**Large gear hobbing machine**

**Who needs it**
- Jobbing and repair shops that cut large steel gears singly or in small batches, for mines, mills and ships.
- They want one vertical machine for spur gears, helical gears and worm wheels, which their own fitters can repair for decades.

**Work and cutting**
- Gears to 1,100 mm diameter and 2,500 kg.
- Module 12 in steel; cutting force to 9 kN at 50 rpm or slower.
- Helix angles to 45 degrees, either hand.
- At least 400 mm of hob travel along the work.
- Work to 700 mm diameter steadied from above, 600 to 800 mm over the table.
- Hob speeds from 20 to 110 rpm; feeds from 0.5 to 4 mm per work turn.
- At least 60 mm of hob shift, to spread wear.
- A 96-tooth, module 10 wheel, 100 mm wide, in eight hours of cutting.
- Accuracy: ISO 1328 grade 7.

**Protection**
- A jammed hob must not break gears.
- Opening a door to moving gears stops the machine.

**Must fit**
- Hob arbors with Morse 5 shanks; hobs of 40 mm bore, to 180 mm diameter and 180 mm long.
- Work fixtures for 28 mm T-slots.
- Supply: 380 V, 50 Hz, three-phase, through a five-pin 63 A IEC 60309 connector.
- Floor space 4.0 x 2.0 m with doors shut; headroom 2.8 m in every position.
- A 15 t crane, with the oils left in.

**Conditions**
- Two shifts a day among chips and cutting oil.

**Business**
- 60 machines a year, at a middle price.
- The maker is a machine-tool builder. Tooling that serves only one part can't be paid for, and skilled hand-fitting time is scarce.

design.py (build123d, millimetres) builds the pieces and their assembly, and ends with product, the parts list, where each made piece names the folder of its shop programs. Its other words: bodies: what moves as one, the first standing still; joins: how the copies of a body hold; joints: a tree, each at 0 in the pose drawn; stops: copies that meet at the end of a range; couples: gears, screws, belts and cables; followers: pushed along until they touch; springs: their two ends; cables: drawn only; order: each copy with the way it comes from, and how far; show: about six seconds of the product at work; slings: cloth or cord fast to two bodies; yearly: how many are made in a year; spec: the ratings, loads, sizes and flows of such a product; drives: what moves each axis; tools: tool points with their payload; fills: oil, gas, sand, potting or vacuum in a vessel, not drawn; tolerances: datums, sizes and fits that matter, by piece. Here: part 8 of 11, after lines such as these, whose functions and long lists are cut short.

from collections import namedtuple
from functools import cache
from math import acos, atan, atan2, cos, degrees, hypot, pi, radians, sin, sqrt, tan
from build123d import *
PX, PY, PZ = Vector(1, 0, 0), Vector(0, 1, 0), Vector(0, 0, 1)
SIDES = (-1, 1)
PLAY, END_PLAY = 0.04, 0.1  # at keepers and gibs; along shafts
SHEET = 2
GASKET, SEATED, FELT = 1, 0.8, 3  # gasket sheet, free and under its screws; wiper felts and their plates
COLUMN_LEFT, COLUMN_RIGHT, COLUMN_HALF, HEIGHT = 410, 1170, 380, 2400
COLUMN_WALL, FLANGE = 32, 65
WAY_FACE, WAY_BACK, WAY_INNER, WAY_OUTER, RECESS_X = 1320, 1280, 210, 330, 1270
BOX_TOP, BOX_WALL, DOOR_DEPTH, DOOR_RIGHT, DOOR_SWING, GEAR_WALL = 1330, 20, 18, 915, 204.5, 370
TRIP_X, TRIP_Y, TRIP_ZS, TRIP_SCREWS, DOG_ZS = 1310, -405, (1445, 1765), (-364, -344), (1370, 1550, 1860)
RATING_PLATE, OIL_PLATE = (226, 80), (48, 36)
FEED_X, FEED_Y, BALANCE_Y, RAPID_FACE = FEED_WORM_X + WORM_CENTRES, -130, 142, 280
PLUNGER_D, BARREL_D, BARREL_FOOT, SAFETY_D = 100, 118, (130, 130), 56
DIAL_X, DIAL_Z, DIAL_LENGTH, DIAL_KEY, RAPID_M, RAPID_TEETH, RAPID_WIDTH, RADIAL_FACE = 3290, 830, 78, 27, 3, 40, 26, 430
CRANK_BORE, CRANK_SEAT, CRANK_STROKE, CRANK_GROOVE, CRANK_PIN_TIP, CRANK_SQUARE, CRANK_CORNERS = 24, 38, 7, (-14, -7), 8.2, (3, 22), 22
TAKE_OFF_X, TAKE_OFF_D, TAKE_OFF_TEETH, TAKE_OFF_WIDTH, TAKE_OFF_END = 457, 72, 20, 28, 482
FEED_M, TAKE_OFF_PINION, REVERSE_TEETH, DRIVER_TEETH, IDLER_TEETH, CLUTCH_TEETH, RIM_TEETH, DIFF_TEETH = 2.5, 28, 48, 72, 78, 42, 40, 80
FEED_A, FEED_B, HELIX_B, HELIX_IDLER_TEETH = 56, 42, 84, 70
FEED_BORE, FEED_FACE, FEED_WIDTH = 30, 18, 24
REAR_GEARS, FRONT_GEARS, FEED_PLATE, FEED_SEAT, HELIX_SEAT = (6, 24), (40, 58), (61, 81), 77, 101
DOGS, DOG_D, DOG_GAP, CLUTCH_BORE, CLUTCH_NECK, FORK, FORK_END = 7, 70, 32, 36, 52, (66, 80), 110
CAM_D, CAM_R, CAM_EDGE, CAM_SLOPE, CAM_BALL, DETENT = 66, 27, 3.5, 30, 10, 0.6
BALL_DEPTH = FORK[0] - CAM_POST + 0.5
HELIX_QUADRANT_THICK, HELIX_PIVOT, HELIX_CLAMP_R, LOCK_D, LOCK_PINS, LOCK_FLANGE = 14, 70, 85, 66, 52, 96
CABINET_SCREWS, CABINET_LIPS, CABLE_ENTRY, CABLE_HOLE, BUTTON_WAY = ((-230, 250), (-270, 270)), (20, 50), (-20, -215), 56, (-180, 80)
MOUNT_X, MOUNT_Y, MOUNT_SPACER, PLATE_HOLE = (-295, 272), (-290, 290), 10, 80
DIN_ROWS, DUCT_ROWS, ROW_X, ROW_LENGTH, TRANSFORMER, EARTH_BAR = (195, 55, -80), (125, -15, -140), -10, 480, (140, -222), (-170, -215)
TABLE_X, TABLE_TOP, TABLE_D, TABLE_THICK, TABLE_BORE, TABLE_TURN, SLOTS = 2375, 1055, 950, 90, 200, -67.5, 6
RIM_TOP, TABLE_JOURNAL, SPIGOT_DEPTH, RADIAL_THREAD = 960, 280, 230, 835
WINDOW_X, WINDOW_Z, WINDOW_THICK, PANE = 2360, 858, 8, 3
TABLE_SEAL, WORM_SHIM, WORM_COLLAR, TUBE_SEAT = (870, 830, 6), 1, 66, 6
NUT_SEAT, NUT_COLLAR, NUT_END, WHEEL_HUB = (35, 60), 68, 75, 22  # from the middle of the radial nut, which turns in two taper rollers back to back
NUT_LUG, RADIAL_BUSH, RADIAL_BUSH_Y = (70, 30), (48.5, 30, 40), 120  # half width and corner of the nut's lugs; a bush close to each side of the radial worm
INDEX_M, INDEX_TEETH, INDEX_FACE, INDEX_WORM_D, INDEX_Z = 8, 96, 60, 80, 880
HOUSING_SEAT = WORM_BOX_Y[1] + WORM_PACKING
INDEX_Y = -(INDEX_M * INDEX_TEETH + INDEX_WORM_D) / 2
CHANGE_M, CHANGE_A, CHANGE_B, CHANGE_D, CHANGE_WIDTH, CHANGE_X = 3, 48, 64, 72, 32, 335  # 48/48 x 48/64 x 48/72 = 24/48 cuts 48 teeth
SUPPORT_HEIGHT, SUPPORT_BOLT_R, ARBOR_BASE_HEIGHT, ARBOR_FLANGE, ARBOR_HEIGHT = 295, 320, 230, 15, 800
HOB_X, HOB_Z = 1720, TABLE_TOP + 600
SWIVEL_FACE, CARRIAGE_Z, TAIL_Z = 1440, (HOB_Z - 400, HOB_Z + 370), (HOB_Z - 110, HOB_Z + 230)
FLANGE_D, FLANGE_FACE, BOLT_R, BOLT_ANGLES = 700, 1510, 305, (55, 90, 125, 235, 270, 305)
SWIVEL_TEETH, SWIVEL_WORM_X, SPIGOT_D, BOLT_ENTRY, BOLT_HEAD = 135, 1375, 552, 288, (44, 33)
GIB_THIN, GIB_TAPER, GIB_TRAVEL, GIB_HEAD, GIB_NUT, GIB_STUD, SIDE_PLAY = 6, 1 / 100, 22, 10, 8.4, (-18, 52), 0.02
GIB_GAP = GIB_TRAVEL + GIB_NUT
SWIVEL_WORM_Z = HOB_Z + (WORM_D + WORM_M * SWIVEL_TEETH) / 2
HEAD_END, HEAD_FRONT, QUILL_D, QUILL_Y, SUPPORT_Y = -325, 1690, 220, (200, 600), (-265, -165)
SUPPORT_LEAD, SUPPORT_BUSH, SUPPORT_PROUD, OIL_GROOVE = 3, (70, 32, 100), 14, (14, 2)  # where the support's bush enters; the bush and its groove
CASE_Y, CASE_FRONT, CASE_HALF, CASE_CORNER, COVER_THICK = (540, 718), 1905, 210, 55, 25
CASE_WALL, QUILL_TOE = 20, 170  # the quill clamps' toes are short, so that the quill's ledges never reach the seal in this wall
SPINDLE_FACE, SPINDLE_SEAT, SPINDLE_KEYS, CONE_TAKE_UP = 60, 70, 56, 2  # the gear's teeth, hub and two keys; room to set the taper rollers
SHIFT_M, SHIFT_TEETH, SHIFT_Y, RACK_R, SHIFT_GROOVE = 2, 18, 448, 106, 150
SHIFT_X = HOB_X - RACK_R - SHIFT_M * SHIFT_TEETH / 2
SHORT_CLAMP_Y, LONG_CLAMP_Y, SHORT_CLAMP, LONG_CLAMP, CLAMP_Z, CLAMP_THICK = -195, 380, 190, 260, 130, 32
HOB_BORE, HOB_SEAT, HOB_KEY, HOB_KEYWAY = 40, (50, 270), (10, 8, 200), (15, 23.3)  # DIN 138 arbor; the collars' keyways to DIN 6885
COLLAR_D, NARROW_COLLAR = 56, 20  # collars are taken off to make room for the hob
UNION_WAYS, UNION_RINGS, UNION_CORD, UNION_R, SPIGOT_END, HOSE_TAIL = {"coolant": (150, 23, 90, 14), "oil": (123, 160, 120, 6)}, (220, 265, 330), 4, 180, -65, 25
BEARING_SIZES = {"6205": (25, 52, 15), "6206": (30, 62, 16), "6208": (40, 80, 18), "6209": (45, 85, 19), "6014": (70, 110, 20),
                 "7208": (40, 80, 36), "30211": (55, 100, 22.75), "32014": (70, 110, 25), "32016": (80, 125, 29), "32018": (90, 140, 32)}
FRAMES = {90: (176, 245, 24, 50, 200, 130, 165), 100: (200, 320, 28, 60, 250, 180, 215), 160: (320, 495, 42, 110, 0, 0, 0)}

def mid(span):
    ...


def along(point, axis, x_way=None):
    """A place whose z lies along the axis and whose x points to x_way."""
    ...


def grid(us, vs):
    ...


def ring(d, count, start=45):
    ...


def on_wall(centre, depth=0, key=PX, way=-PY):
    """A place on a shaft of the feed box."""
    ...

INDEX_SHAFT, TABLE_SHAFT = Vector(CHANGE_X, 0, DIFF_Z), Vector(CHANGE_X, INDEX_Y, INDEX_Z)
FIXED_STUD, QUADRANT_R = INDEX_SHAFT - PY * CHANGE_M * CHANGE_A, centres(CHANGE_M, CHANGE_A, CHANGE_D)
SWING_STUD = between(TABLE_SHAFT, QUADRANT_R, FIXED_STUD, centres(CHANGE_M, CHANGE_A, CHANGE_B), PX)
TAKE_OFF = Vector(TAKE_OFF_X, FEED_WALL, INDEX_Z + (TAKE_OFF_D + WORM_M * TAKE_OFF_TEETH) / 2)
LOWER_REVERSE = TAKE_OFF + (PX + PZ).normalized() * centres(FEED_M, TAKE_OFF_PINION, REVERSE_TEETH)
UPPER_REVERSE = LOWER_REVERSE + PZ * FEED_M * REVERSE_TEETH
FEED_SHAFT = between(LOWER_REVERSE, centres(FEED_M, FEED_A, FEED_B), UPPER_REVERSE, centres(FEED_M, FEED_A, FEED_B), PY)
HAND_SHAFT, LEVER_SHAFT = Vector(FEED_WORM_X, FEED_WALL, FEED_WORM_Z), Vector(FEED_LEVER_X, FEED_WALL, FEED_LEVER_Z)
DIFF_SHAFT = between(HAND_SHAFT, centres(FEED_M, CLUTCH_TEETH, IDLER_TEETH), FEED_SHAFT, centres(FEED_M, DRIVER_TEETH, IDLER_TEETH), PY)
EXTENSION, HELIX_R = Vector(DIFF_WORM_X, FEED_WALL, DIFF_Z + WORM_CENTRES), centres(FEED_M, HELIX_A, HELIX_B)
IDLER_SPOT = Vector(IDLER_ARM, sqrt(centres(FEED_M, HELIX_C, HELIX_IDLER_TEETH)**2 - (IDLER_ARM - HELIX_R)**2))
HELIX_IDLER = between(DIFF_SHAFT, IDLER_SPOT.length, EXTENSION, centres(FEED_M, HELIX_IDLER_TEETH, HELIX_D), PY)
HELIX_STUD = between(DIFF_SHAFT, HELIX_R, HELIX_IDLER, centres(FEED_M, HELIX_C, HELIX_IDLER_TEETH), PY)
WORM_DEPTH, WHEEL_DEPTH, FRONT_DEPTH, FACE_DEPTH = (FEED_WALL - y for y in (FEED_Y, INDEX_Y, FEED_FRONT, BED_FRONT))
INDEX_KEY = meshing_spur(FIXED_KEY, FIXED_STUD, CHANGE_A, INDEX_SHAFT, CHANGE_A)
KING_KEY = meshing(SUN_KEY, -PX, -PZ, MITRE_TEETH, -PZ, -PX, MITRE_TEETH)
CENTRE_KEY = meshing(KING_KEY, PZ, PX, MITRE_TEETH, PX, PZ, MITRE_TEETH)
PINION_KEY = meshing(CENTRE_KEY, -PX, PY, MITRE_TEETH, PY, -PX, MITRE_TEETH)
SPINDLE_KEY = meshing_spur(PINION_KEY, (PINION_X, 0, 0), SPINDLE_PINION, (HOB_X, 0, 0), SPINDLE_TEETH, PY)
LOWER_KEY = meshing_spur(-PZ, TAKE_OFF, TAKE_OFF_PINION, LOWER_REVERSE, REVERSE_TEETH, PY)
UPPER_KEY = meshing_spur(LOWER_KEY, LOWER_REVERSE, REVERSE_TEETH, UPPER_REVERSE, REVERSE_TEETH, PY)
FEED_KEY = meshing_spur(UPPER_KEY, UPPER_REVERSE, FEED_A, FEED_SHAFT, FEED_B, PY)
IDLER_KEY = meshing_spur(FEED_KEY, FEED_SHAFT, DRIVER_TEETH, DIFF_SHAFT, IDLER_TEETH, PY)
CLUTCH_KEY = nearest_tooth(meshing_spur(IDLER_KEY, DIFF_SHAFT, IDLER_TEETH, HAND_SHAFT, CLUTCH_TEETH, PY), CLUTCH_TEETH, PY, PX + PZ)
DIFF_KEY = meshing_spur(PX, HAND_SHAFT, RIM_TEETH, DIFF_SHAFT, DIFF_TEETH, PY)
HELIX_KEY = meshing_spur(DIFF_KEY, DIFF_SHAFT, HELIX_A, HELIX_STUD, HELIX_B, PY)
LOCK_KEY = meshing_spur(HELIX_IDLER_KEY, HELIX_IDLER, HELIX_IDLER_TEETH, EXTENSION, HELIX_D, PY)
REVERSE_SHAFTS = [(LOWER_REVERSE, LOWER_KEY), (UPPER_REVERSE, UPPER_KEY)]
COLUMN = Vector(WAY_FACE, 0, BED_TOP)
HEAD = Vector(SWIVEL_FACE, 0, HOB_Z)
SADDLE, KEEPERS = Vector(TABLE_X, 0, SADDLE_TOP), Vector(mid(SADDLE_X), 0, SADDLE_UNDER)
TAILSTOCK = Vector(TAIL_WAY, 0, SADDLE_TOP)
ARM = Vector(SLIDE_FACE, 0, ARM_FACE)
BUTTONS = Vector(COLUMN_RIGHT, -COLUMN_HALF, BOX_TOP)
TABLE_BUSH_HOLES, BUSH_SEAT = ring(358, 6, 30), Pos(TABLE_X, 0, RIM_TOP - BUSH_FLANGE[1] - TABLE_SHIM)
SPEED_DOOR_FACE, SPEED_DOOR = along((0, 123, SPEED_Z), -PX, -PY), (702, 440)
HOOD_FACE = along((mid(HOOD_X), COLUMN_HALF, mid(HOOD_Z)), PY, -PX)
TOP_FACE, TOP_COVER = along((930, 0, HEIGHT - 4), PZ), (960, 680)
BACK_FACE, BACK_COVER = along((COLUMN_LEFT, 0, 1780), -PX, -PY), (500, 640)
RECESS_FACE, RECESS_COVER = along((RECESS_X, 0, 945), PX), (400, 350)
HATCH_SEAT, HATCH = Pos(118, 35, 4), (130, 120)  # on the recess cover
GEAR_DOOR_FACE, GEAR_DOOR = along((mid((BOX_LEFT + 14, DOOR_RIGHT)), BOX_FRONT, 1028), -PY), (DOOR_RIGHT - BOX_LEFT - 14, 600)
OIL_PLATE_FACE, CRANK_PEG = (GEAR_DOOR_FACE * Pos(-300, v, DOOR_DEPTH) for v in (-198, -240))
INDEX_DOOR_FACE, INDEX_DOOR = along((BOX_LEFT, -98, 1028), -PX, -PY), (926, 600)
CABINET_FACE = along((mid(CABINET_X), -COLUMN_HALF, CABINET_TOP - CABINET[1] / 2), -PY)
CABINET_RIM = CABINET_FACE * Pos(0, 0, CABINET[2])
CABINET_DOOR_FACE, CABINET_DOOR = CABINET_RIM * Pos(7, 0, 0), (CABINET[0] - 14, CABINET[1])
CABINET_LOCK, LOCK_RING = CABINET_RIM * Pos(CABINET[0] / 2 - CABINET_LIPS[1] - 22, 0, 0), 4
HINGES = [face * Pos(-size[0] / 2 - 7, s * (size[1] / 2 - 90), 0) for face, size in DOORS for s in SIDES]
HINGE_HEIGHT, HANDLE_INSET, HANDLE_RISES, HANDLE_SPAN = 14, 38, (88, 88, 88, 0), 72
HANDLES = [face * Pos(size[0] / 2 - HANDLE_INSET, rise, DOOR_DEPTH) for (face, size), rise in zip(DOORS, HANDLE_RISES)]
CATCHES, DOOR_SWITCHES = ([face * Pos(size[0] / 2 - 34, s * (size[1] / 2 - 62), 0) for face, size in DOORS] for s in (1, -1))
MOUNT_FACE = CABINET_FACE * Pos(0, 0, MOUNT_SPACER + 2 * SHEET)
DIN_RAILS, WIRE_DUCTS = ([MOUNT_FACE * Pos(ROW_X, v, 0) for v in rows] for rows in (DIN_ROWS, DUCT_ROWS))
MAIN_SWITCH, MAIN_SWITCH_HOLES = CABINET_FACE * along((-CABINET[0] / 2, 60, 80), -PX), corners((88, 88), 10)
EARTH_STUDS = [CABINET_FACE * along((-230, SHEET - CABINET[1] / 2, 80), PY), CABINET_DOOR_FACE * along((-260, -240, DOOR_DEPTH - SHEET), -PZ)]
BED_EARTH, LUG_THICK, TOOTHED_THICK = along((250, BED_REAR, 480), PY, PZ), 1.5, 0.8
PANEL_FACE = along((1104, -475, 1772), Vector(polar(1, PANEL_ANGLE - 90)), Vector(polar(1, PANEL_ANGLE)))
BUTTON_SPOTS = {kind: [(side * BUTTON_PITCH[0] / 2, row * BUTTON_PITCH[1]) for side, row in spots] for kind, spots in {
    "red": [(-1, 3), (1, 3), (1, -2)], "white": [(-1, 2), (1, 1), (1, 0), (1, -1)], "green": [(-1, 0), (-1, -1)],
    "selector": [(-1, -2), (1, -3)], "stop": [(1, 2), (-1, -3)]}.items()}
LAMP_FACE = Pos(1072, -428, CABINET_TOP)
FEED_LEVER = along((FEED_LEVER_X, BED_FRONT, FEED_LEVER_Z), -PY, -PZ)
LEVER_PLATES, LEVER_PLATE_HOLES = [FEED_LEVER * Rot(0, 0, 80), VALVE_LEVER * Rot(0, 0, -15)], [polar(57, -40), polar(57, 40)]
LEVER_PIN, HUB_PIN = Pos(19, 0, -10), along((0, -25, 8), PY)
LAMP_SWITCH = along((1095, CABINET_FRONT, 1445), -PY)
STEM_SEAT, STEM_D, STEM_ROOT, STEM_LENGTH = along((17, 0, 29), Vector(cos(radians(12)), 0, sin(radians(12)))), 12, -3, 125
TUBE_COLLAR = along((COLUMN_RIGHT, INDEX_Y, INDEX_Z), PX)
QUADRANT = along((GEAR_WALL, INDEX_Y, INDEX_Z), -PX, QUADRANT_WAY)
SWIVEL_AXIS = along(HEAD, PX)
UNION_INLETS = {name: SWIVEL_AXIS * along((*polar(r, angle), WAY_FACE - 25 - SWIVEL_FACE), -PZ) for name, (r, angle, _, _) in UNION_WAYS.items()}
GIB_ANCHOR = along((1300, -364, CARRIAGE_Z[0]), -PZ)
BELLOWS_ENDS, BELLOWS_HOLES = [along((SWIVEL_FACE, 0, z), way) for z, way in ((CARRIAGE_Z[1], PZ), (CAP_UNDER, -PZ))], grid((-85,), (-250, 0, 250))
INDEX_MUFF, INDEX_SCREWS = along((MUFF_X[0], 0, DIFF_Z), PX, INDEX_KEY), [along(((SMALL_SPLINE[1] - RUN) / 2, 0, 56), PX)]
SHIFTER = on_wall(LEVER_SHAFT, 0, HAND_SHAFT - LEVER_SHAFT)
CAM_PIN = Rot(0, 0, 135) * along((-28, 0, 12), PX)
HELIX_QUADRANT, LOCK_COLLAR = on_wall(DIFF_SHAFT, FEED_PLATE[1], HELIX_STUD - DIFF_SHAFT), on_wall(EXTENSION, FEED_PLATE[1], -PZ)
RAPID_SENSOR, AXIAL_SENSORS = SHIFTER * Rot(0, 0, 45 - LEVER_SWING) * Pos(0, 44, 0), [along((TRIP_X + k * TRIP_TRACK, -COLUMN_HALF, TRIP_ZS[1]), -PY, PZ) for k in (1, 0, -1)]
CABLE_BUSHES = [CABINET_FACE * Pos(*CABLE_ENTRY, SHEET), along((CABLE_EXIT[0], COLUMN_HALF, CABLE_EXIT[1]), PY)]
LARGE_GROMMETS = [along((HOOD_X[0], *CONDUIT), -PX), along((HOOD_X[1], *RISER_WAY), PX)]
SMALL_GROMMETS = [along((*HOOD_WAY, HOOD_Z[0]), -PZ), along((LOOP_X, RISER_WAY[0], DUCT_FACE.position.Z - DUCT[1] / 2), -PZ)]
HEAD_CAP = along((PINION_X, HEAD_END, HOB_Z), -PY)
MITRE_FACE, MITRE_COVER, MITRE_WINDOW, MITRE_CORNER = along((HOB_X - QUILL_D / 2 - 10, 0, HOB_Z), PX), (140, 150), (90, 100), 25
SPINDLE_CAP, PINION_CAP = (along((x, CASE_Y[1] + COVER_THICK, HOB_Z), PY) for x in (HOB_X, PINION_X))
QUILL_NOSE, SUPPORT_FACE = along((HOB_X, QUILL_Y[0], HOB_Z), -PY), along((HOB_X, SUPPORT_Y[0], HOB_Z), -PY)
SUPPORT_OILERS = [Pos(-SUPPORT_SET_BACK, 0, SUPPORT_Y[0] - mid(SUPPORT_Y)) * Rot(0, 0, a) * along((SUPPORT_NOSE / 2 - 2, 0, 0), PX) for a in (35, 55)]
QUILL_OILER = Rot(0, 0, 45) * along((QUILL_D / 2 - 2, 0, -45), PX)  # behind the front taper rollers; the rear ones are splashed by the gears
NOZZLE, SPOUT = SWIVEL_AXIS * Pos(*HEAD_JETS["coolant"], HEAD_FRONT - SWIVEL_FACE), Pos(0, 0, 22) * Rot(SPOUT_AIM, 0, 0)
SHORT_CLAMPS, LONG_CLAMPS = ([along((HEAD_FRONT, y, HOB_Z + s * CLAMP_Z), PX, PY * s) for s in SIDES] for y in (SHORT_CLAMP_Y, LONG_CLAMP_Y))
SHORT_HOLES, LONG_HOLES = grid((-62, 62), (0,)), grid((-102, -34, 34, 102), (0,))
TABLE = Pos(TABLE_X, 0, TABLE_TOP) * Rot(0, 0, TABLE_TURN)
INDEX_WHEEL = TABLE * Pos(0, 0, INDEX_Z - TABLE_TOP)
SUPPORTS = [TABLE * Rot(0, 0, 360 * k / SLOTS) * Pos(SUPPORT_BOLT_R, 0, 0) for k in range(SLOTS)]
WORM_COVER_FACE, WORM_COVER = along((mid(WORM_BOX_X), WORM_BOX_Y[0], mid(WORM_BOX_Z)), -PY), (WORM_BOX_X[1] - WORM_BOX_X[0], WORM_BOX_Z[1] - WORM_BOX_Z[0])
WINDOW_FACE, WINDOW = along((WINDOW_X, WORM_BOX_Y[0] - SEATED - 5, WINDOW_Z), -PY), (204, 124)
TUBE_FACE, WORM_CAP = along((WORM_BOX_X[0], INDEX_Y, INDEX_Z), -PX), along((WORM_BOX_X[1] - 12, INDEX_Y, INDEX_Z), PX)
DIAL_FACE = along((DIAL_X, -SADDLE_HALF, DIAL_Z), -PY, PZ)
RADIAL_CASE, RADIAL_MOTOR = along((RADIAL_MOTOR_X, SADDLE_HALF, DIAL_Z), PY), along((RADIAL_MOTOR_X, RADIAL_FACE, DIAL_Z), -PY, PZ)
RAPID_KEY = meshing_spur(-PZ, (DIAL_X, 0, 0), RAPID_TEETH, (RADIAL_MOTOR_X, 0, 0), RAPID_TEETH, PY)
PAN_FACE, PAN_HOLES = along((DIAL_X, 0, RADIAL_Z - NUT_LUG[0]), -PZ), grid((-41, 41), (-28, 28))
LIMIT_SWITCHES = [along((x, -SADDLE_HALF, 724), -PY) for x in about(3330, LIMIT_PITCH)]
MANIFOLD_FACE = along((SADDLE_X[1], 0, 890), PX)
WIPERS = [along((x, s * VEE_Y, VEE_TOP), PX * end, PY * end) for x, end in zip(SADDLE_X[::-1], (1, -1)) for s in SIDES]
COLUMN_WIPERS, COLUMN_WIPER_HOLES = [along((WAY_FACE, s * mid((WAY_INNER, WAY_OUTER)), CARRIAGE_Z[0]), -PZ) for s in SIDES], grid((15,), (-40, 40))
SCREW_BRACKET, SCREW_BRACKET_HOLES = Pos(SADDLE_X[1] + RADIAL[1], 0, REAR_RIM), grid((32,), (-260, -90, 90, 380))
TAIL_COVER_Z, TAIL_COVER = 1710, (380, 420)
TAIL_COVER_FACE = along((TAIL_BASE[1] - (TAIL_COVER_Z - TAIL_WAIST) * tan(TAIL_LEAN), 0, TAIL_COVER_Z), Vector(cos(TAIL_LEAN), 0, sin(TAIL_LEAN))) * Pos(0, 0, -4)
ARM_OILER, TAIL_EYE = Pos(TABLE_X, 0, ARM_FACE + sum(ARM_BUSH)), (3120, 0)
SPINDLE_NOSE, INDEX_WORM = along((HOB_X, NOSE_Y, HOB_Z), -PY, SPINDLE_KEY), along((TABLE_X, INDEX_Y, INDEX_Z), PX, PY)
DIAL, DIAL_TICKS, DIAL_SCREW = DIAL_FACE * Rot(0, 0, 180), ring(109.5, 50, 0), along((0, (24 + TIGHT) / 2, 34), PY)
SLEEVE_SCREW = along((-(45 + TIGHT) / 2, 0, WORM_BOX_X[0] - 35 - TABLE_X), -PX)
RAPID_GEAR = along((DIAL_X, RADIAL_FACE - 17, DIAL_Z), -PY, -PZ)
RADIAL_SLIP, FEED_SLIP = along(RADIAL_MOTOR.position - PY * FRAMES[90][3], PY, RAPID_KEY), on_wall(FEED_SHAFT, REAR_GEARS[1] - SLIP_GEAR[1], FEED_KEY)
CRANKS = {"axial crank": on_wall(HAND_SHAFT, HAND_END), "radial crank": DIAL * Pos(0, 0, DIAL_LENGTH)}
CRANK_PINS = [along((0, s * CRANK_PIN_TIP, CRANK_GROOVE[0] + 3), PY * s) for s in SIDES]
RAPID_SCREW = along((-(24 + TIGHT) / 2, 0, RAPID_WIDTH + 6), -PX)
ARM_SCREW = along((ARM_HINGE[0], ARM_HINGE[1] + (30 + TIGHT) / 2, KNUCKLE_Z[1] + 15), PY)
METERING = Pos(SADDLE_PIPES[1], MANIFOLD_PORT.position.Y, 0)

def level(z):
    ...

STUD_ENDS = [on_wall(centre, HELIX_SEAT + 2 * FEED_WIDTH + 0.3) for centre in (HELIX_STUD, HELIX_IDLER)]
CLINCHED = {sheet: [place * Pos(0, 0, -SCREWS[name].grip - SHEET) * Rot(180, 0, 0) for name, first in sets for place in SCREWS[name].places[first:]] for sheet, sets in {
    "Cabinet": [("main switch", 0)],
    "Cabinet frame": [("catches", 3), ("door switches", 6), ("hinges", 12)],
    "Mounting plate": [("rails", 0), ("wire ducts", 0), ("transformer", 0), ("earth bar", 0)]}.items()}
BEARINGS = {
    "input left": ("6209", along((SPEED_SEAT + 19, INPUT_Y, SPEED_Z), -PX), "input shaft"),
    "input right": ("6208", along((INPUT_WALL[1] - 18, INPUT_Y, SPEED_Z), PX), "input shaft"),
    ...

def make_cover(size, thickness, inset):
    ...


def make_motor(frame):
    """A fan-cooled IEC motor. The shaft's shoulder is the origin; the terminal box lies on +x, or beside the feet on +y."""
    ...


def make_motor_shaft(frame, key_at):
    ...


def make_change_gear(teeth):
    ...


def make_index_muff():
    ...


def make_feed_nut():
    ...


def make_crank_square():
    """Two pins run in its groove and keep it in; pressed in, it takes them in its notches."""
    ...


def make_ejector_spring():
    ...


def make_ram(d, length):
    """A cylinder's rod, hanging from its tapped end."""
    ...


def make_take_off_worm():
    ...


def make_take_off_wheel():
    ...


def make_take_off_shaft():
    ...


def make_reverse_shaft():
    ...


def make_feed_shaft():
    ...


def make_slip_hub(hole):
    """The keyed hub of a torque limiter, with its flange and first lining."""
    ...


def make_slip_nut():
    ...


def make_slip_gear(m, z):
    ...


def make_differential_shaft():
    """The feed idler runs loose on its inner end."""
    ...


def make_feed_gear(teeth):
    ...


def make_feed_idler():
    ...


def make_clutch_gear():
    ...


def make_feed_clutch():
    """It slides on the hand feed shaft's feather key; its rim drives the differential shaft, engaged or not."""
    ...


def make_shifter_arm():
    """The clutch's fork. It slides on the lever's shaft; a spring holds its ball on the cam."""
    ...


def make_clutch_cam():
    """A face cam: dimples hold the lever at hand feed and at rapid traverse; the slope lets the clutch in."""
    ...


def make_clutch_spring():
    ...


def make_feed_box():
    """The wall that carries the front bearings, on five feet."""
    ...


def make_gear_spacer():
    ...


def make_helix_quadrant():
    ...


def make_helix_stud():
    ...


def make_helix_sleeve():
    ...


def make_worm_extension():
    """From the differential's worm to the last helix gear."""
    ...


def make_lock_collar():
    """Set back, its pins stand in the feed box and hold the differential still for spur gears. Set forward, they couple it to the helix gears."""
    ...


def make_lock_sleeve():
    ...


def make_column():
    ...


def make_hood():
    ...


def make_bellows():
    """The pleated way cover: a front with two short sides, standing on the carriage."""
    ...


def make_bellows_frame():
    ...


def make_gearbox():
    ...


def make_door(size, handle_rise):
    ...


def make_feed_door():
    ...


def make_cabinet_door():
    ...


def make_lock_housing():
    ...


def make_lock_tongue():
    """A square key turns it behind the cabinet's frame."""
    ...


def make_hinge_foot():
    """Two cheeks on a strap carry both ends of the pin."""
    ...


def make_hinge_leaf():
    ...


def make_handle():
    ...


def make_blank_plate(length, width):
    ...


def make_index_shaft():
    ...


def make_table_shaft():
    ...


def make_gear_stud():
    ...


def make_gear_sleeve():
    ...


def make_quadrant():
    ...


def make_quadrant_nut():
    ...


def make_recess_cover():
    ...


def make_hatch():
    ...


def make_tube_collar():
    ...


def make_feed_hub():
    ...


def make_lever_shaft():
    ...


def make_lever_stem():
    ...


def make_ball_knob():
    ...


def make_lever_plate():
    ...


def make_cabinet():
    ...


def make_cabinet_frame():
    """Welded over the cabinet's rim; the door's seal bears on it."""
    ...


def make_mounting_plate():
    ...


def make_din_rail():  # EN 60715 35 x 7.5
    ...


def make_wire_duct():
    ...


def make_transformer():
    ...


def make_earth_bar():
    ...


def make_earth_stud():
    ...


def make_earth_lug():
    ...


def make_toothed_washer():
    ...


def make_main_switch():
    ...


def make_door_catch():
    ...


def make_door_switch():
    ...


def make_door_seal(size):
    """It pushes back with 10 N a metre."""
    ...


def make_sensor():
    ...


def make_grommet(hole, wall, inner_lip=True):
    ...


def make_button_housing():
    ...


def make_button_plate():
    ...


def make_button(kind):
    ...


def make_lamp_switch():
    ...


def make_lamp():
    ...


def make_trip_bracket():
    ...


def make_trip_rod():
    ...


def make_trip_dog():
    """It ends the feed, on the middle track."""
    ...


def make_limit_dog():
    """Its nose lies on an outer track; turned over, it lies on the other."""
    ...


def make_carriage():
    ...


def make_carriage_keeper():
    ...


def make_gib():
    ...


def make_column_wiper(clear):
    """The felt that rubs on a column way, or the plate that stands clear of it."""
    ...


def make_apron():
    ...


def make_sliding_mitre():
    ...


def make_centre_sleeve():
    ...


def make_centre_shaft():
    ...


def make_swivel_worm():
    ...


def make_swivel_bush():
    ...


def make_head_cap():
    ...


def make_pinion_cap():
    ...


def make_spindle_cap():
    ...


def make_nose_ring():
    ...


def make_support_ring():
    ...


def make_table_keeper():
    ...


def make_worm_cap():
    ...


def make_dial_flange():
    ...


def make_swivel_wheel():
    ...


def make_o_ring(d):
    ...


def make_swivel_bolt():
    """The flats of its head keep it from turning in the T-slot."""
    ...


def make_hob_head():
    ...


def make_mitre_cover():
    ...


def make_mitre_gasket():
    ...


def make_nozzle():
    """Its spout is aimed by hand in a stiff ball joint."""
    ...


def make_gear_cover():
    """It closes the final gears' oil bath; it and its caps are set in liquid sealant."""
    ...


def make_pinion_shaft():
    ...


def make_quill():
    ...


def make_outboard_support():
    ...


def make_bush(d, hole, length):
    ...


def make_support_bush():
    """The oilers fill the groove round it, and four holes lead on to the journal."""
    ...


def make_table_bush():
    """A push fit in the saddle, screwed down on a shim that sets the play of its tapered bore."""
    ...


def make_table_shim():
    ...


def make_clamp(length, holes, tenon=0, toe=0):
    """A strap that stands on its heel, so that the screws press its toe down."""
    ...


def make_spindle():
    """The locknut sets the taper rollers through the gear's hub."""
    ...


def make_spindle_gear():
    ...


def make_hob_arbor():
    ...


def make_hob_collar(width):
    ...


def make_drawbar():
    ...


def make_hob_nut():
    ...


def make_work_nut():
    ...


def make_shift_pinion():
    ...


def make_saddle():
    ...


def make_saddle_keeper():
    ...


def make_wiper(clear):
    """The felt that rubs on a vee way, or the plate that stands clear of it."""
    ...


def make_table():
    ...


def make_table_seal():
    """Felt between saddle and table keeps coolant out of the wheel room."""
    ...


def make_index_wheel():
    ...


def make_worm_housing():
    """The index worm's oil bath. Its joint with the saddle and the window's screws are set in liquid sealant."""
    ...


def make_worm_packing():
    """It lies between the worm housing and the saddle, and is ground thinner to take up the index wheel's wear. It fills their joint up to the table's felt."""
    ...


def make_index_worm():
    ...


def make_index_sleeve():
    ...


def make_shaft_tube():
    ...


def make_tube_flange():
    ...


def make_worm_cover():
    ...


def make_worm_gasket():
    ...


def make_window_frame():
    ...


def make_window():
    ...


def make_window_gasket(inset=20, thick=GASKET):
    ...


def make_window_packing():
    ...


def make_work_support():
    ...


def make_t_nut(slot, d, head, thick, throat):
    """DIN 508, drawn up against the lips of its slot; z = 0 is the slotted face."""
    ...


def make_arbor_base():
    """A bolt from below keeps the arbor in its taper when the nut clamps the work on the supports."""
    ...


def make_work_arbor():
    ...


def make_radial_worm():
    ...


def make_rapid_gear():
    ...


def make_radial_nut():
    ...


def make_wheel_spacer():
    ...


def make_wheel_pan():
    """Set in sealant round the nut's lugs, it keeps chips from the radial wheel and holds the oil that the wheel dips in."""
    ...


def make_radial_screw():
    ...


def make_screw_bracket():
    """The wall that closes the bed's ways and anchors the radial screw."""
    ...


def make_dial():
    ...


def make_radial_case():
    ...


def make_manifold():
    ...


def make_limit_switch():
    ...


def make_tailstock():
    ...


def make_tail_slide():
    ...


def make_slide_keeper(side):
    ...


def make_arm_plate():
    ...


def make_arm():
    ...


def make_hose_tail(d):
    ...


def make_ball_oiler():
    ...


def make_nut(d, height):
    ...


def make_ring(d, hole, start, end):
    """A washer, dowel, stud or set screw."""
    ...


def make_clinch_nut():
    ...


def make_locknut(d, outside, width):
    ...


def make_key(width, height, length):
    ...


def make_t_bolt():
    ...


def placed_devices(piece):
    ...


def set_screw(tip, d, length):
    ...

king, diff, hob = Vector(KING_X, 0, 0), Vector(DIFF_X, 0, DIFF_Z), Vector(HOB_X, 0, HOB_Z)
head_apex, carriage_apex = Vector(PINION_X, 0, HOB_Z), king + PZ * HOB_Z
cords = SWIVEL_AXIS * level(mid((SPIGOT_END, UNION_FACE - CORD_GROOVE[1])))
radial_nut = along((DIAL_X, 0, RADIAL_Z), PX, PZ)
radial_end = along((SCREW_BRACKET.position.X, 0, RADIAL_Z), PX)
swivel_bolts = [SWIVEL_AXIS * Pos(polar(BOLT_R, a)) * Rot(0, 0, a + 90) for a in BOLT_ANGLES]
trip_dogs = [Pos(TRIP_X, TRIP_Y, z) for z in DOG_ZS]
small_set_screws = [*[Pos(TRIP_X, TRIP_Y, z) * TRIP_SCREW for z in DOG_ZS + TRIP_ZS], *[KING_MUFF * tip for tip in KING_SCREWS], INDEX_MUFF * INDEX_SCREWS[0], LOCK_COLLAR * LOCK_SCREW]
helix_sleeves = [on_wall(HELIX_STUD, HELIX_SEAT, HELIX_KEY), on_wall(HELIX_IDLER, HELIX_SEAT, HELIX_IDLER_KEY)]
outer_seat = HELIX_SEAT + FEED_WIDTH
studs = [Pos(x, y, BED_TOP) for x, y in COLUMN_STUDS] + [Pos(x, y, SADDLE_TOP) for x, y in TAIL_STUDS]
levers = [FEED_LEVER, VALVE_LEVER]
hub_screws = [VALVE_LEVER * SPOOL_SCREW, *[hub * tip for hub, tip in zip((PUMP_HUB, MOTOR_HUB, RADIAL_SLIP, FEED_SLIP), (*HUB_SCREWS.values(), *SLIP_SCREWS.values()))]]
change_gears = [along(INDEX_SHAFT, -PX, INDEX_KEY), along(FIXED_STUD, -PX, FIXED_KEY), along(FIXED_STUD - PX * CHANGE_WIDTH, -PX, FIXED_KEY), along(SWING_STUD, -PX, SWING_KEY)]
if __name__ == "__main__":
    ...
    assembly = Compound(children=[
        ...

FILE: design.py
        Pos(FEED_X, BALANCE_Y, TAIL_Z[1] - 40) * make_ram(PLUNGER_D, 695),  # Balance plunger-1
        Pos(COLUMN) * make_column(),  # Column-1
        *[place * Pos(0, 0, 96) * make_ring(24, 0, -130, 0) for place in studs],  # Stud M24
        *[place * Pos(0, 0, FLANGE) * make_nut(24, 21.5) for place in studs],  # Nut M24
        TOP_FACE * make_cover(TOP_COVER, 4, 14),  # Top cover-1
        BACK_FACE * make_cover(BACK_COVER, 4, 14),  # Back cover-1
        RECESS_FACE * make_recess_cover(),  # Recess cover-1
        RECESS_FACE * HATCH_SEAT * make_hatch(),  # Recess hatch-1
        HOOD_FACE * make_hood(),  # Motor hood-1
        BELLOWS_ENDS[0] * Pos(0, 0, SHEET) * make_bellows(),  # Bellows-1
        *[end * make_bellows_frame() for end in BELLOWS_ENDS],  # Bellows frame
        Pos(COLUMN) * make_gearbox(),  # Gearbox-1
        GEAR_DOOR_FACE * make_feed_door(),  # Feed gear door-1
        INDEX_DOOR_FACE * make_door(INDEX_DOOR, HANDLE_RISES[1]),  # Index gear door-1
        SPEED_DOOR_FACE * make_door(SPEED_DOOR, HANDLE_RISES[2]),  # Speed gear door-1
        CABINET_DOOR_FACE * make_cabinet_door(),  # Cabinet door-1
        CABINET_LOCK * make_lock_housing(),  # Lock housing-1
        CABINET_LOCK * make_lock_tongue(),  # Lock tongue-1
        CABINET_LOCK * level(DOOR_DEPTH) * make_ring(28, 22, 0, LOCK_RING),  # Lock ring-1
        *[place * make_hinge_foot() for place in HINGES],  # Hinge foot
        *[place * make_hinge_leaf() for place in HINGES],  # Hinge leaf
        *[place * make_handle() for place in HANDLES],  # Door handle
        CABINET_DOOR_FACE * Pos(-40, -195, DOOR_DEPTH) * make_blank_plate(*RATING_PLATE),  # Rating plate-1
        OIL_PLATE_FACE * make_blank_plate(*OIL_PLATE),  # Oil plate-1
        along(INDEX_SHAFT, PX, INDEX_KEY) * make_index_shaft(),  # Index shaft-1
        INDEX_MUFF * make_index_muff(),  # Index muff-1
        along(TABLE_SHAFT, PX, PZ) * make_table_shaft(),  # Table shaft-1
        *[along(centre, -PX) * make_gear_stud() for centre in (FIXED_STUD, SWING_STUD)],  # Gear stud
        *[place * make_gear_sleeve() for place in change_gears[1::2]],  # Gear sleeve
        *[place * make_change_gear(CHANGE_A) for place in change_gears],  # Change gear 48
        change_gears[3] * Pos(0, 0, CHANGE_WIDTH) * make_change_gear(CHANGE_B),  # Change gear 64-1
        along(TABLE_SHAFT, -PX, PZ) * make_change_gear(CHANGE_D),  # Change gear 72-1
        QUADRANT * make_quadrant(),  # Quadrant-1
        QUADRANT * Pos(QUADRANT_R, 0, 0) * make_quadrant_nut(),  # Quadrant nut-1
        TUBE_COLLAR * make_tube_collar(),  # Tube collar-1
        FEED_LEVER * make_feed_hub(),  # Feed lever hub-1
        FEED_LEVER * make_lever_shaft(),  # Lever shaft-1
        FEED_LEVER * HUB_PIN * make_ring(6, 0, 0, 50),  # Hub pin-1
        along((TAKE_OFF_X, INDEX_Y, INDEX_Z), PX, PZ) * make_take_off_worm(),  # Take-off worm-1
        on_wall(TAKE_OFF, WHEEL_DEPTH, -PZ) * make_take_off_wheel(),  # Take-off wheel-1
        on_wall(TAKE_OFF, 0, -PZ) * make_take_off_shaft(),  # Take-off shaft-1
        on_wall(TAKE_OFF) * make_feed_box(),  # Feed box-1
        *[on_wall(centre, 0, key) * make_reverse_shaft() for centre, key in REVERSE_SHAFTS],  # Reverse shaft
        *[on_wall(centre, FRONT_GEARS[1], key, PY) * make_feed_gear(REVERSE_TEETH) for centre, key in REVERSE_SHAFTS],  # Reverse gear
        on_wall(FEED_SHAFT, 0, FEED_KEY) * make_feed_shaft(),  # Feed shaft-1
        FEED_SLIP * make_slip_gear(FEED_M, DRIVER_TEETH),  # Feed driving gear-1
        FEED_SLIP * make_slip_hub(FEED_BORE),  # Feed slip hub-1
        on_wall(DIFF_SHAFT, 0, DIFF_KEY) * make_differential_shaft(),  # Differential shaft-1
        on_wall(DIFF_SHAFT, REAR_GEARS[0], IDLER_KEY) * make_feed_idler(),  # Feed idler-1
        on_wall(DIFF_SHAFT, FRONT_GEARS[1], DIFF_KEY, PY) * make_feed_gear(DIFF_TEETH),  # Differential gear-1
        on_wall(HAND_SHAFT, 0, CLUTCH_KEY) * make_clutch_gear(),  # Clutch gear-1
        on_wall(HAND_SHAFT) * make_feed_clutch(),  # Feed clutch-1
        SHIFTER * make_shifter_arm(),  # Shifter arm-1
        SHIFTER * Pos(CAM_R, 0, BALL_DEPTH) * Sphere(CAM_BALL / 2),  # Cam ball-1
        SHIFTER * make_clutch_cam(),  # Clutch cam-1
        SHIFTER * CAM_PIN * make_ring(8, 0, 0, 80),  # Cam pin-1
        SHIFTER * Pos(0, 0, FORK_END) * make_clutch_spring(),  # Clutch spring-1
        *[place * make_feed_gear(FEED_A) for place in (on_wall(UPPER_REVERSE, HELIX_SEAT, UPPER_KEY, PY), on_wall(DIFF_SHAFT, outer_seat, DIFF_KEY), on_wall(EXTENSION, HELIX_SEAT, LOCK_KEY))],  # Feed change gear 56
        *[place * make_feed_gear(FEED_B) for place in (on_wall(FEED_SHAFT, HELIX_SEAT, FEED_KEY, PY), helix_sleeves[0])],  # Feed change gear 42
        on_wall(HELIX_STUD, outer_seat, HELIX_KEY) * make_feed_gear(HELIX_B),  # Feed change gear 84-1
        helix_sleeves[1] * make_feed_gear(HELIX_IDLER_TEETH),  # Feed change gear 70-1
        *[place * make_gear_spacer() for place in (on_wall(LOWER_REVERSE, FEED_SEAT, LOWER_KEY), on_wall(DIFF_SHAFT, FEED_SEAT, DIFF_KEY), on_wall(DIFF_SHAFT, HELIX_SEAT, DIFF_KEY), helix_sleeves[1] * level(FEED_WIDTH))],  # Gear spacer
        HELIX_QUADRANT * make_helix_quadrant(),  # Helix quadrant-1
        *[HELIX_QUADRANT * Pos(at) * level(7) * make_t_bolt() for at in (Vector(HELIX_R, 0), IDLER_SPOT)],  # T-bolt
        *[on_wall(centre, HELIX_SEAT) * make_helix_stud() for centre in (HELIX_STUD, HELIX_IDLER)],  # Helix stud
        *[place * make_helix_sleeve() for place in helix_sleeves],  # Helix sleeve
        *[place * make_nut(10, GIB_NUT) for place in (*[end * level(5) for end in STUD_ENDS], *[GIB_ANCHOR * level(z) for z in (GIB_TRAVEL, GIB_GAP + GIB_HEAD)])],  # Nut M10
        on_wall(EXTENSION, 0, -PZ) * make_worm_extension(),  # Worm extension-1
        LOCK_COLLAR * make_lock_collar(),  # Lock collar-1
        *[LOCK_COLLAR * Pos(u, v, -4) * make_ring(6, 0, 0, 18) for u, v in ring(LOCK_PINS, 2, 90)],  # Lock pin
        on_wall(EXTENSION, HELIX_SEAT, LOCK_KEY) * make_lock_sleeve(),  # Lock sleeve-1
        *[place * STEM_SEAT * make_lever_stem() for place in levers],  # Lever stem
        *[place * STEM_SEAT * Pos(0, 0, STEM_LENGTH) * make_ball_knob() for place in levers],  # Ball knob
        *[place * LEVER_PIN * make_ring(6, 0, 0, 16) for place in levers],  # Stop pin
        *[place * make_lever_plate() for place in LEVER_PLATES],  # Lever plate
        CABINET_FACE * make_cabinet(),  # Cabinet-1
        CABINET_RIM * make_cabinet_frame(),  # Cabinet frame-1
        *[CABINET_FACE * Pos(u, v, SHEET) * make_ring(16, 8.4, 0, MOUNT_SPACER) for u, v in grid(*CABINET_SCREWS)],  # Plate spacer
        MOUNT_FACE * make_mounting_plate(),  # Mounting plate-1
        *[place * make_clinch_nut() for places in CLINCHED.values() for place in places],  # Clinch nut M5
        MOUNT_FACE * Pos(CABLE_ENTRY) * make_grommet(PLATE_HOLE, SHEET),  # Plate grommet-1
        *[place * make_din_rail() for place in DIN_RAILS],  # DIN rail
        *[place * make_wire_duct() for place in WIRE_DUCTS],  # Wire duct
        *placed_devices("Main motor breaker"),  # Main motor breaker
        *placed_devices("Axial motor breaker"),  # Axial motor breaker
        *placed_devices("Small motor breaker"),  # Small motor breaker
        *placed_devices("Coolant breaker"),  # Coolant breaker
        *placed_devices("Control breaker"),  # Control breaker
        *placed_devices("Safety relay"),  # Safety relay
        *placed_devices("Limit relay module"),  # Limit relay module
        *placed_devices("Main contactor"),  # Main contactor
        *placed_devices("Contactor"),  # Contactor
        *placed_devices("Power terminals"),  # Power terminals
        *placed_devices("Control terminals"),  # Control terminals
        MOUNT_FACE * Pos(TRANSFORMER) * make_transformer(),  # Control transformer-1
        MOUNT_FACE * Pos(EARTH_BAR) * make_earth_bar(),  # Earth bar-1
        *[place * make_earth_stud() for place in EARTH_STUDS],  # Earth stud
        BED_EARTH * make_earth_lug(),  # Earth lug-1
        BED_EARTH * Pos(0, 0, LUG_THICK) * make_toothed_washer(),  # Toothed washer-1
        MAIN_SWITCH * make_main_switch(),  # Main switch-1
        *[place * make_door_catch() for place in CATCHES],  # Door catch
        *[place * make_door_switch() for place in DOOR_SWITCHES],  # Door switch
        GEAR_DOOR_FACE * make_door_seal(GEAR_DOOR),  # Feed gear door seal-1
        INDEX_DOOR_FACE * make_door_seal(INDEX_DOOR),  # Index gear door seal-1
        SPEED_DOOR_FACE * make_door_seal(SPEED_DOOR),  # Speed gear door seal-1
        CABINET_DOOR_FACE * make_door_seal(CABINET_DOOR),  # Cabinet door seal-1
        *[place * make_sensor() for place in (RAPID_SENSOR, *AXIAL_SENSORS)],  # Proximity switch
        *[place * make_grommet(CABLE_HOLE, COLUMN_WALL, False) for place in CABLE_BUSHES],  # Cable bush
        *[place * make_grommet(40, SHEET) for place in LARGE_GROMMETS],  # Large grommet
        *[place * make_grommet(20, SHEET) for place in SMALL_GROMMETS],  # Small grommet
        Pos(BUTTONS) * make_button_housing(),  # Button housing-1
        PANEL_FACE * make_button_plate(),  # Button plate-1
        *[PANEL_FACE * Pos(spot) * make_button("push") for spot in BUTTON_SPOTS["red"]],  # Stop button
        *[PANEL_FACE * Pos(spot) * make_button("push") for spot in BUTTON_SPOTS["green"]],  # Start button
        *[PANEL_FACE * Pos(spot) * make_button("push") for spot in BUTTON_SPOTS["white"]],  # Jog button
        *[PANEL_FACE * Pos(spot) * make_button("selector") for spot in BUTTON_SPOTS["selector"]],  # Selector switch
        *[PANEL_FACE * Pos(spot) * make_button("stop") for spot in BUTTON_SPOTS["stop"]],  # Emergency stop
        *[PANEL_FACE * Pos(spot) * make_ring(29, 22, -6, 0) for spot in sum(BUTTON_SPOTS.values(), [])],  # Button nut
        LAMP_SWITCH * make_lamp_switch(),  # Lamp switch-1
        LAMP_FACE * make_lamp(),  # Lamp-1
        *[Pos(COLUMN_RIGHT, TRIP_Y, z) * make_trip_bracket() for z in TRIP_ZS],  # Trip bracket
        Pos(TRIP_X, TRIP_Y, TRIP_ZS[0]) * make_trip_rod(),  # Trip rod-1
        trip_dogs[1] * make_trip_dog(),  # Trip dog-1
        *[place * make_limit_dog() for place in (trip_dogs[0], trip_dogs[2] * Rot(0, 180, 0))],  # Limit dog
        *[set_screw(tip, 6, 8) for tip in (*small_set_screws, DIAL * DIAL_SCREW, INDEX_WORM * SLEEVE_SCREW, ARM_SCREW, RAPID_GEAR * RAPID_SCREW, *hub_screws)],  # Set screw M6x8
        Pos(HEAD) * make_carriage(),  # Carriage-1
        *[along((WAY_BACK, s * 360, mid(CARRIAGE_Z)), -PX, PY * s) * make_carriage_keeper() for s in SIDES],  # Carriage keeper
        Pos(WAY_BACK, -WAY_OUTER, CARRIAGE_Z[0]) * make_gib(),  # Gib-1
        along((WAY_FACE, 0, CARRIAGE_Z[0] + 25), -PX) * make_apron(),  # Chip apron-1
        *[place * make_column_wiper(0) for place in COLUMN_WIPERS],  # Column felt
        *[place * Pos(0, 0, FELT) * make_column_wiper(1) for place in COLUMN_WIPERS],  # Column wiper
        Pos(FEED_X, FEED_Y, TAIL_Z[0]) * make_feed_nut(),  # Feed nut-1
        along(carriage_apex, PZ, KING_KEY) * make_sliding_mitre(),  # Sliding mitre-1
        *[place * make_locknut(70, 92, 12) for place in (Pos(carriage_apex + PZ * 210), along(hob + PY * (QUILL_Y[1] + 70), PY), radial_nut * Pos(0, 0, NUT_SEAT[1]))],  # Locknut KM14
        SWIVEL_AXIS * make_centre_sleeve(),  # Centre sleeve-1
        along(carriage_apex, PX, CENTRE_KEY) * make_centre_shaft(),  # Centre shaft-1
        along((SWIVEL_WORM_X, 0, SWIVEL_WORM_Z), -PY, -PZ) * make_swivel_worm(),  # Swivel worm-1
        along((SWIVEL_WORM_X, -COLUMN_HALF, SWIVEL_WORM_Z), -PY) * make_swivel_bush(),  # Swivel bush-1
        Pos(HEAD) * make_hob_head(),  # Hob head-1
        along((SWIVEL_WORM_X, 0, HOB_Z), PX, PZ) * make_swivel_wheel(),  # Swivel wheel-1
        cords * make_o_ring(UNION_RINGS[0]),  # O-ring 220-1
        cords * make_o_ring(UNION_RINGS[1]),  # O-ring 265-1
        cords * make_o_ring(UNION_RINGS[2]),  # O-ring 330-1
        UNION_INLETS["coolant"] * make_hose_tail(UNION_WAYS["coolant"][-1]),  # Coolant hose tail-1
        *[place * make_swivel_bolt() for place in swivel_bolts],  # Swivel bolt
        *[place * Pos(0, 0, FLANGE_FACE - SWIVEL_FACE) * make_ring(37, 21, 0, 3) for place in swivel_bolts],  # Washer M20
        *[place * Pos(0, 0, FLANGE_FACE - SWIVEL_FACE + 3) * make_nut(20, 18) for place in swivel_bolts],  # Nut M20
        Pos(HOB_X, CASE_Y[1], HOB_Z) * make_gear_cover(),  # Gear cover-1
        NOZZLE * make_nozzle(),  # Coolant nozzle-1
        HEAD_CAP * make_head_cap(),  # Head cap-1
        MITRE_FACE * make_mitre_gasket(),  # Mitre cover gasket-1
        MITRE_FACE * Pos(0, 0, SEATED) * make_mitre_cover(),  # Mitre cover-1
        PINION_CAP * make_pinion_cap(),  # Pinion cap-1
        SPINDLE_CAP * make_spindle_cap(),  # Spindle cap-1
        along(head_apex, PY, PINION_KEY) * make_pinion_shaft(),  # Pinion shaft-1
        QUILL_NOSE * make_quill(),  # Quill-1
        QUILL_NOSE * make_nose_ring(),  # Nose ring-1
        SPINDLE_NOSE * make_spindle(),  # Spindle-1
        along(hob + PY * (QUILL_Y[1] + SPINDLE_SEAT), -PY, SPINDLE_KEY) * make_spindle_gear(),  # Spindle gear-1
        SPINDLE_NOSE * make_hob_arbor(),  # Hob arbor-1
        SPINDLE_NOSE * Pos(HOB_KEYWAY[0], 0, mid(HOB_SEAT)) * make_key(*HOB_KEY),  # Hob key-1
        *[SPINDLE_NOSE * Pos(0, 0, z) * make_hob_collar(NARROW_COLLAR) for z in range(*HOB_SEAT, NARROW_COLLAR)],  # Narrow collar
        SPINDLE_NOSE * Pos(0, 0, HOB_SEAT[1]) * make_hob_nut(),  # Hob nut-1
        SPINDLE_NOSE * make_drawbar(),  # Drawbar-1
        SUPPORT_FACE * make_outboard_support(),  # Outboard support-1
        SUPPORT_FACE * Pos(0, 0, SUPPORT_PROUD) * make_support_bush(),  # Support bush-1
        *[place * make_ball_oiler() for place in (*[SUPPORT_FACE * oiler for oiler in SUPPORT_OILERS], QUILL_NOSE * QUILL_OILER, ARM_OILER)],  # Ball oiler
        SUPPORT_FACE * make_support_ring(),  # Support ring-1

        *[place * make_clamp(SHORT_CLAMP, tuple(SHORT_HOLES), 40) for place in SHORT_CLAMPS],  # Support clamp
        *[place * make_clamp(LONG_CLAMP, tuple(LONG_HOLES), toe=QUILL_TOE) for place in LONG_CLAMPS],  # Quill clamp
        Pos(SHIFT_X, SHIFT_Y, HOB_Z) * make_shift_pinion(),  # Shift pinion-1
        Pos(SADDLE) * make_saddle(),  # Saddle-1
        *[along(KEEPERS, PZ, way) * make_saddle_keeper() for way in (PX, -PX)],  # Saddle keeper
        *[place * make_wiper(0) for place in WIPERS],  # Way felt
        *[place * Pos(0, 0, FELT) * make_wiper(1) for place in WIPERS],  # Way wiper
        Pos(TABLE_X, 0, RIM_TOP) * make_table_seal(),  # Table seal-1
        BUSH_SEAT * make_table_shim(),  # Table shim-1
        Pos(TABLE_X, 0, RIM_TOP) * make_table_bush(),  # Table bush-1
        TABLE * make_table(),  # Table-1
        INDEX_WHEEL * make_index_wheel(),  # Index wheel-1
        TABLE * Pos(0, 0, -SPIGOT_DEPTH) * Rot(180, 0, 0) * make_table_keeper(),  # Table keeper-1
        Pos(TABLE_X, HOUSING_SEAT, INDEX_Z) * make_worm_packing(),  # Worm packing-1
        Pos(TABLE_X, INDEX_Y, INDEX_Z) * make_worm_housing(),  # Worm housing-1
        INDEX_WORM * make_index_worm(),  # Index worm-1
        INDEX_WORM * make_index_sleeve(),  # Index sleeve-1
        TUBE_FACE * make_tube_flange(),  # Tube flange-1
        TUBE_FACE * make_shaft_tube(),  # Shaft guard tube-1
        WORM_CAP * make_worm_cap(),  # Worm cap-1
        BEARINGS["index worm right"][1] * Pos(0, 0, BEARING_SIZES["30211"][2]) * make_ring(100 - END_PLAY, 80, 0, WORM_SHIM),  # Worm shim-1
        WORM_COVER_FACE * make_worm_gasket(),  # Worm cover gasket-1
        WORM_COVER_FACE * Pos(0, 0, SEATED) * make_worm_cover(),  # Worm cover-1
        *[WINDOW_FACE * Pos(0, 0, z) * make_window_gasket() for z in (0, PANE + 2 * SEATED - GASKET)],  # Window gasket
        WINDOW_FACE * make_window_frame(),  # Window frame-1
        WINDOW_FACE * Pos(0, 0, SEATED) * make_window_packing(),  # Window packing-1
        WINDOW_FACE * make_window(),  # Oil window-1
        *[place * make_work_support() for place in SUPPORTS],  # Work support
        *[place * make_t_nut(28, 24, 44, 18, 28) for place in SUPPORTS],  # T-nut
        TABLE * make_arbor_base(),  # Arbor base-1
        TABLE * Pos(0, 0, ARBOR_BASE_HEIGHT) * make_work_arbor(),  # Work arbor-1
        TABLE * Pos(0, 0, ARBOR_HEIGHT - 145) * make_work_nut(),  # Work nut-1
        along((DIAL_X, 0, DIAL_Z), PY, -PZ) * make_radial_worm(),  # Radial worm-1
        *[along((DIAL_X, s * RADIAL_BUSH_Y, DIAL_Z), PY * s) * make_bush(*RADIAL_BUSH) for s in SIDES],  # Radial worm bush
        PAN_FACE * make_wheel_pan(),  # Wheel pan-1
        radial_nut * make_radial_nut(),  # Radial nut-1
        *[along(radial_nut.position, PX * s) * make_wheel_spacer() for s in SIDES],  # Wheel spacer
        radial_end * make_radial_screw(),  # Radial screw-1
        SCREW_BRACKET * make_screw_bracket(),  # Screw bracket-1
        DIAL_FACE * make_dial_flange(),  # Dial flange-1
        DIAL * make_dial(),  # Dial-1
        RADIAL_CASE * make_radial_case(),  # Radial gear case-1
        RAPID_GEAR * make_rapid_gear(),  # Rapid gear-1
        RADIAL_SLIP * make_slip_gear(RAPID_M, RAPID_TEETH),  # Rapid driving gear-1
        RADIAL_SLIP * make_slip_hub(FRAMES[90][2]),  # Radial slip hub-1
        *[place * make_slip_nut() for place in (RADIAL_SLIP, FEED_SLIP)],  # Slip nut
        *[place * Rot(0, 0, 90) * make_crank_square() for place in CRANKS.values()],  # Crank square
        *[place * level(-CRANK_SEAT) * make_ejector_spring() for place in CRANKS.values()],  # Ejector spring
        *[place * pin * make_ring(6, 0, 0, 12) for place in CRANKS.values() for pin in CRANK_PINS],  # Crank pin
        RADIAL_MOTOR * make_motor(90),  # Radial motor-1
        along(RADIAL_MOTOR.position, -PY, RAPID_KEY) * make_motor_shaft(90, 30),  # Radial motor shaft-1
        MANIFOLD_FACE * make_manifold(),  # Oil manifold-1
        MANIFOLD_FACE * METERING * make_ring(8, 1.5, 0, 8),  # Metering screw-1
        *[place * make_limit_switch() for place in LIMIT_SWITCHES],  # Limit switch
        Pos(TAILSTOCK) * make_tailstock(),  # Tailstock column-1
        TAIL_COVER_FACE * make_cover(TAIL_COVER, 4, 14),  # Tailstock cover-1
        Pos(ARM) * make_tail_slide(),  # Tailstock slide-1
        Pos(ARM) * make_slide_keeper(-1),  # Front slide keeper-1
        Pos(ARM) * make_slide_keeper(1),  # Rear slide keeper-1
        Pos(ARM) * make_arm_plate(),  # Arm plate-1
        Pos(ARM) * make_arm(),  # Tailstock arm-1
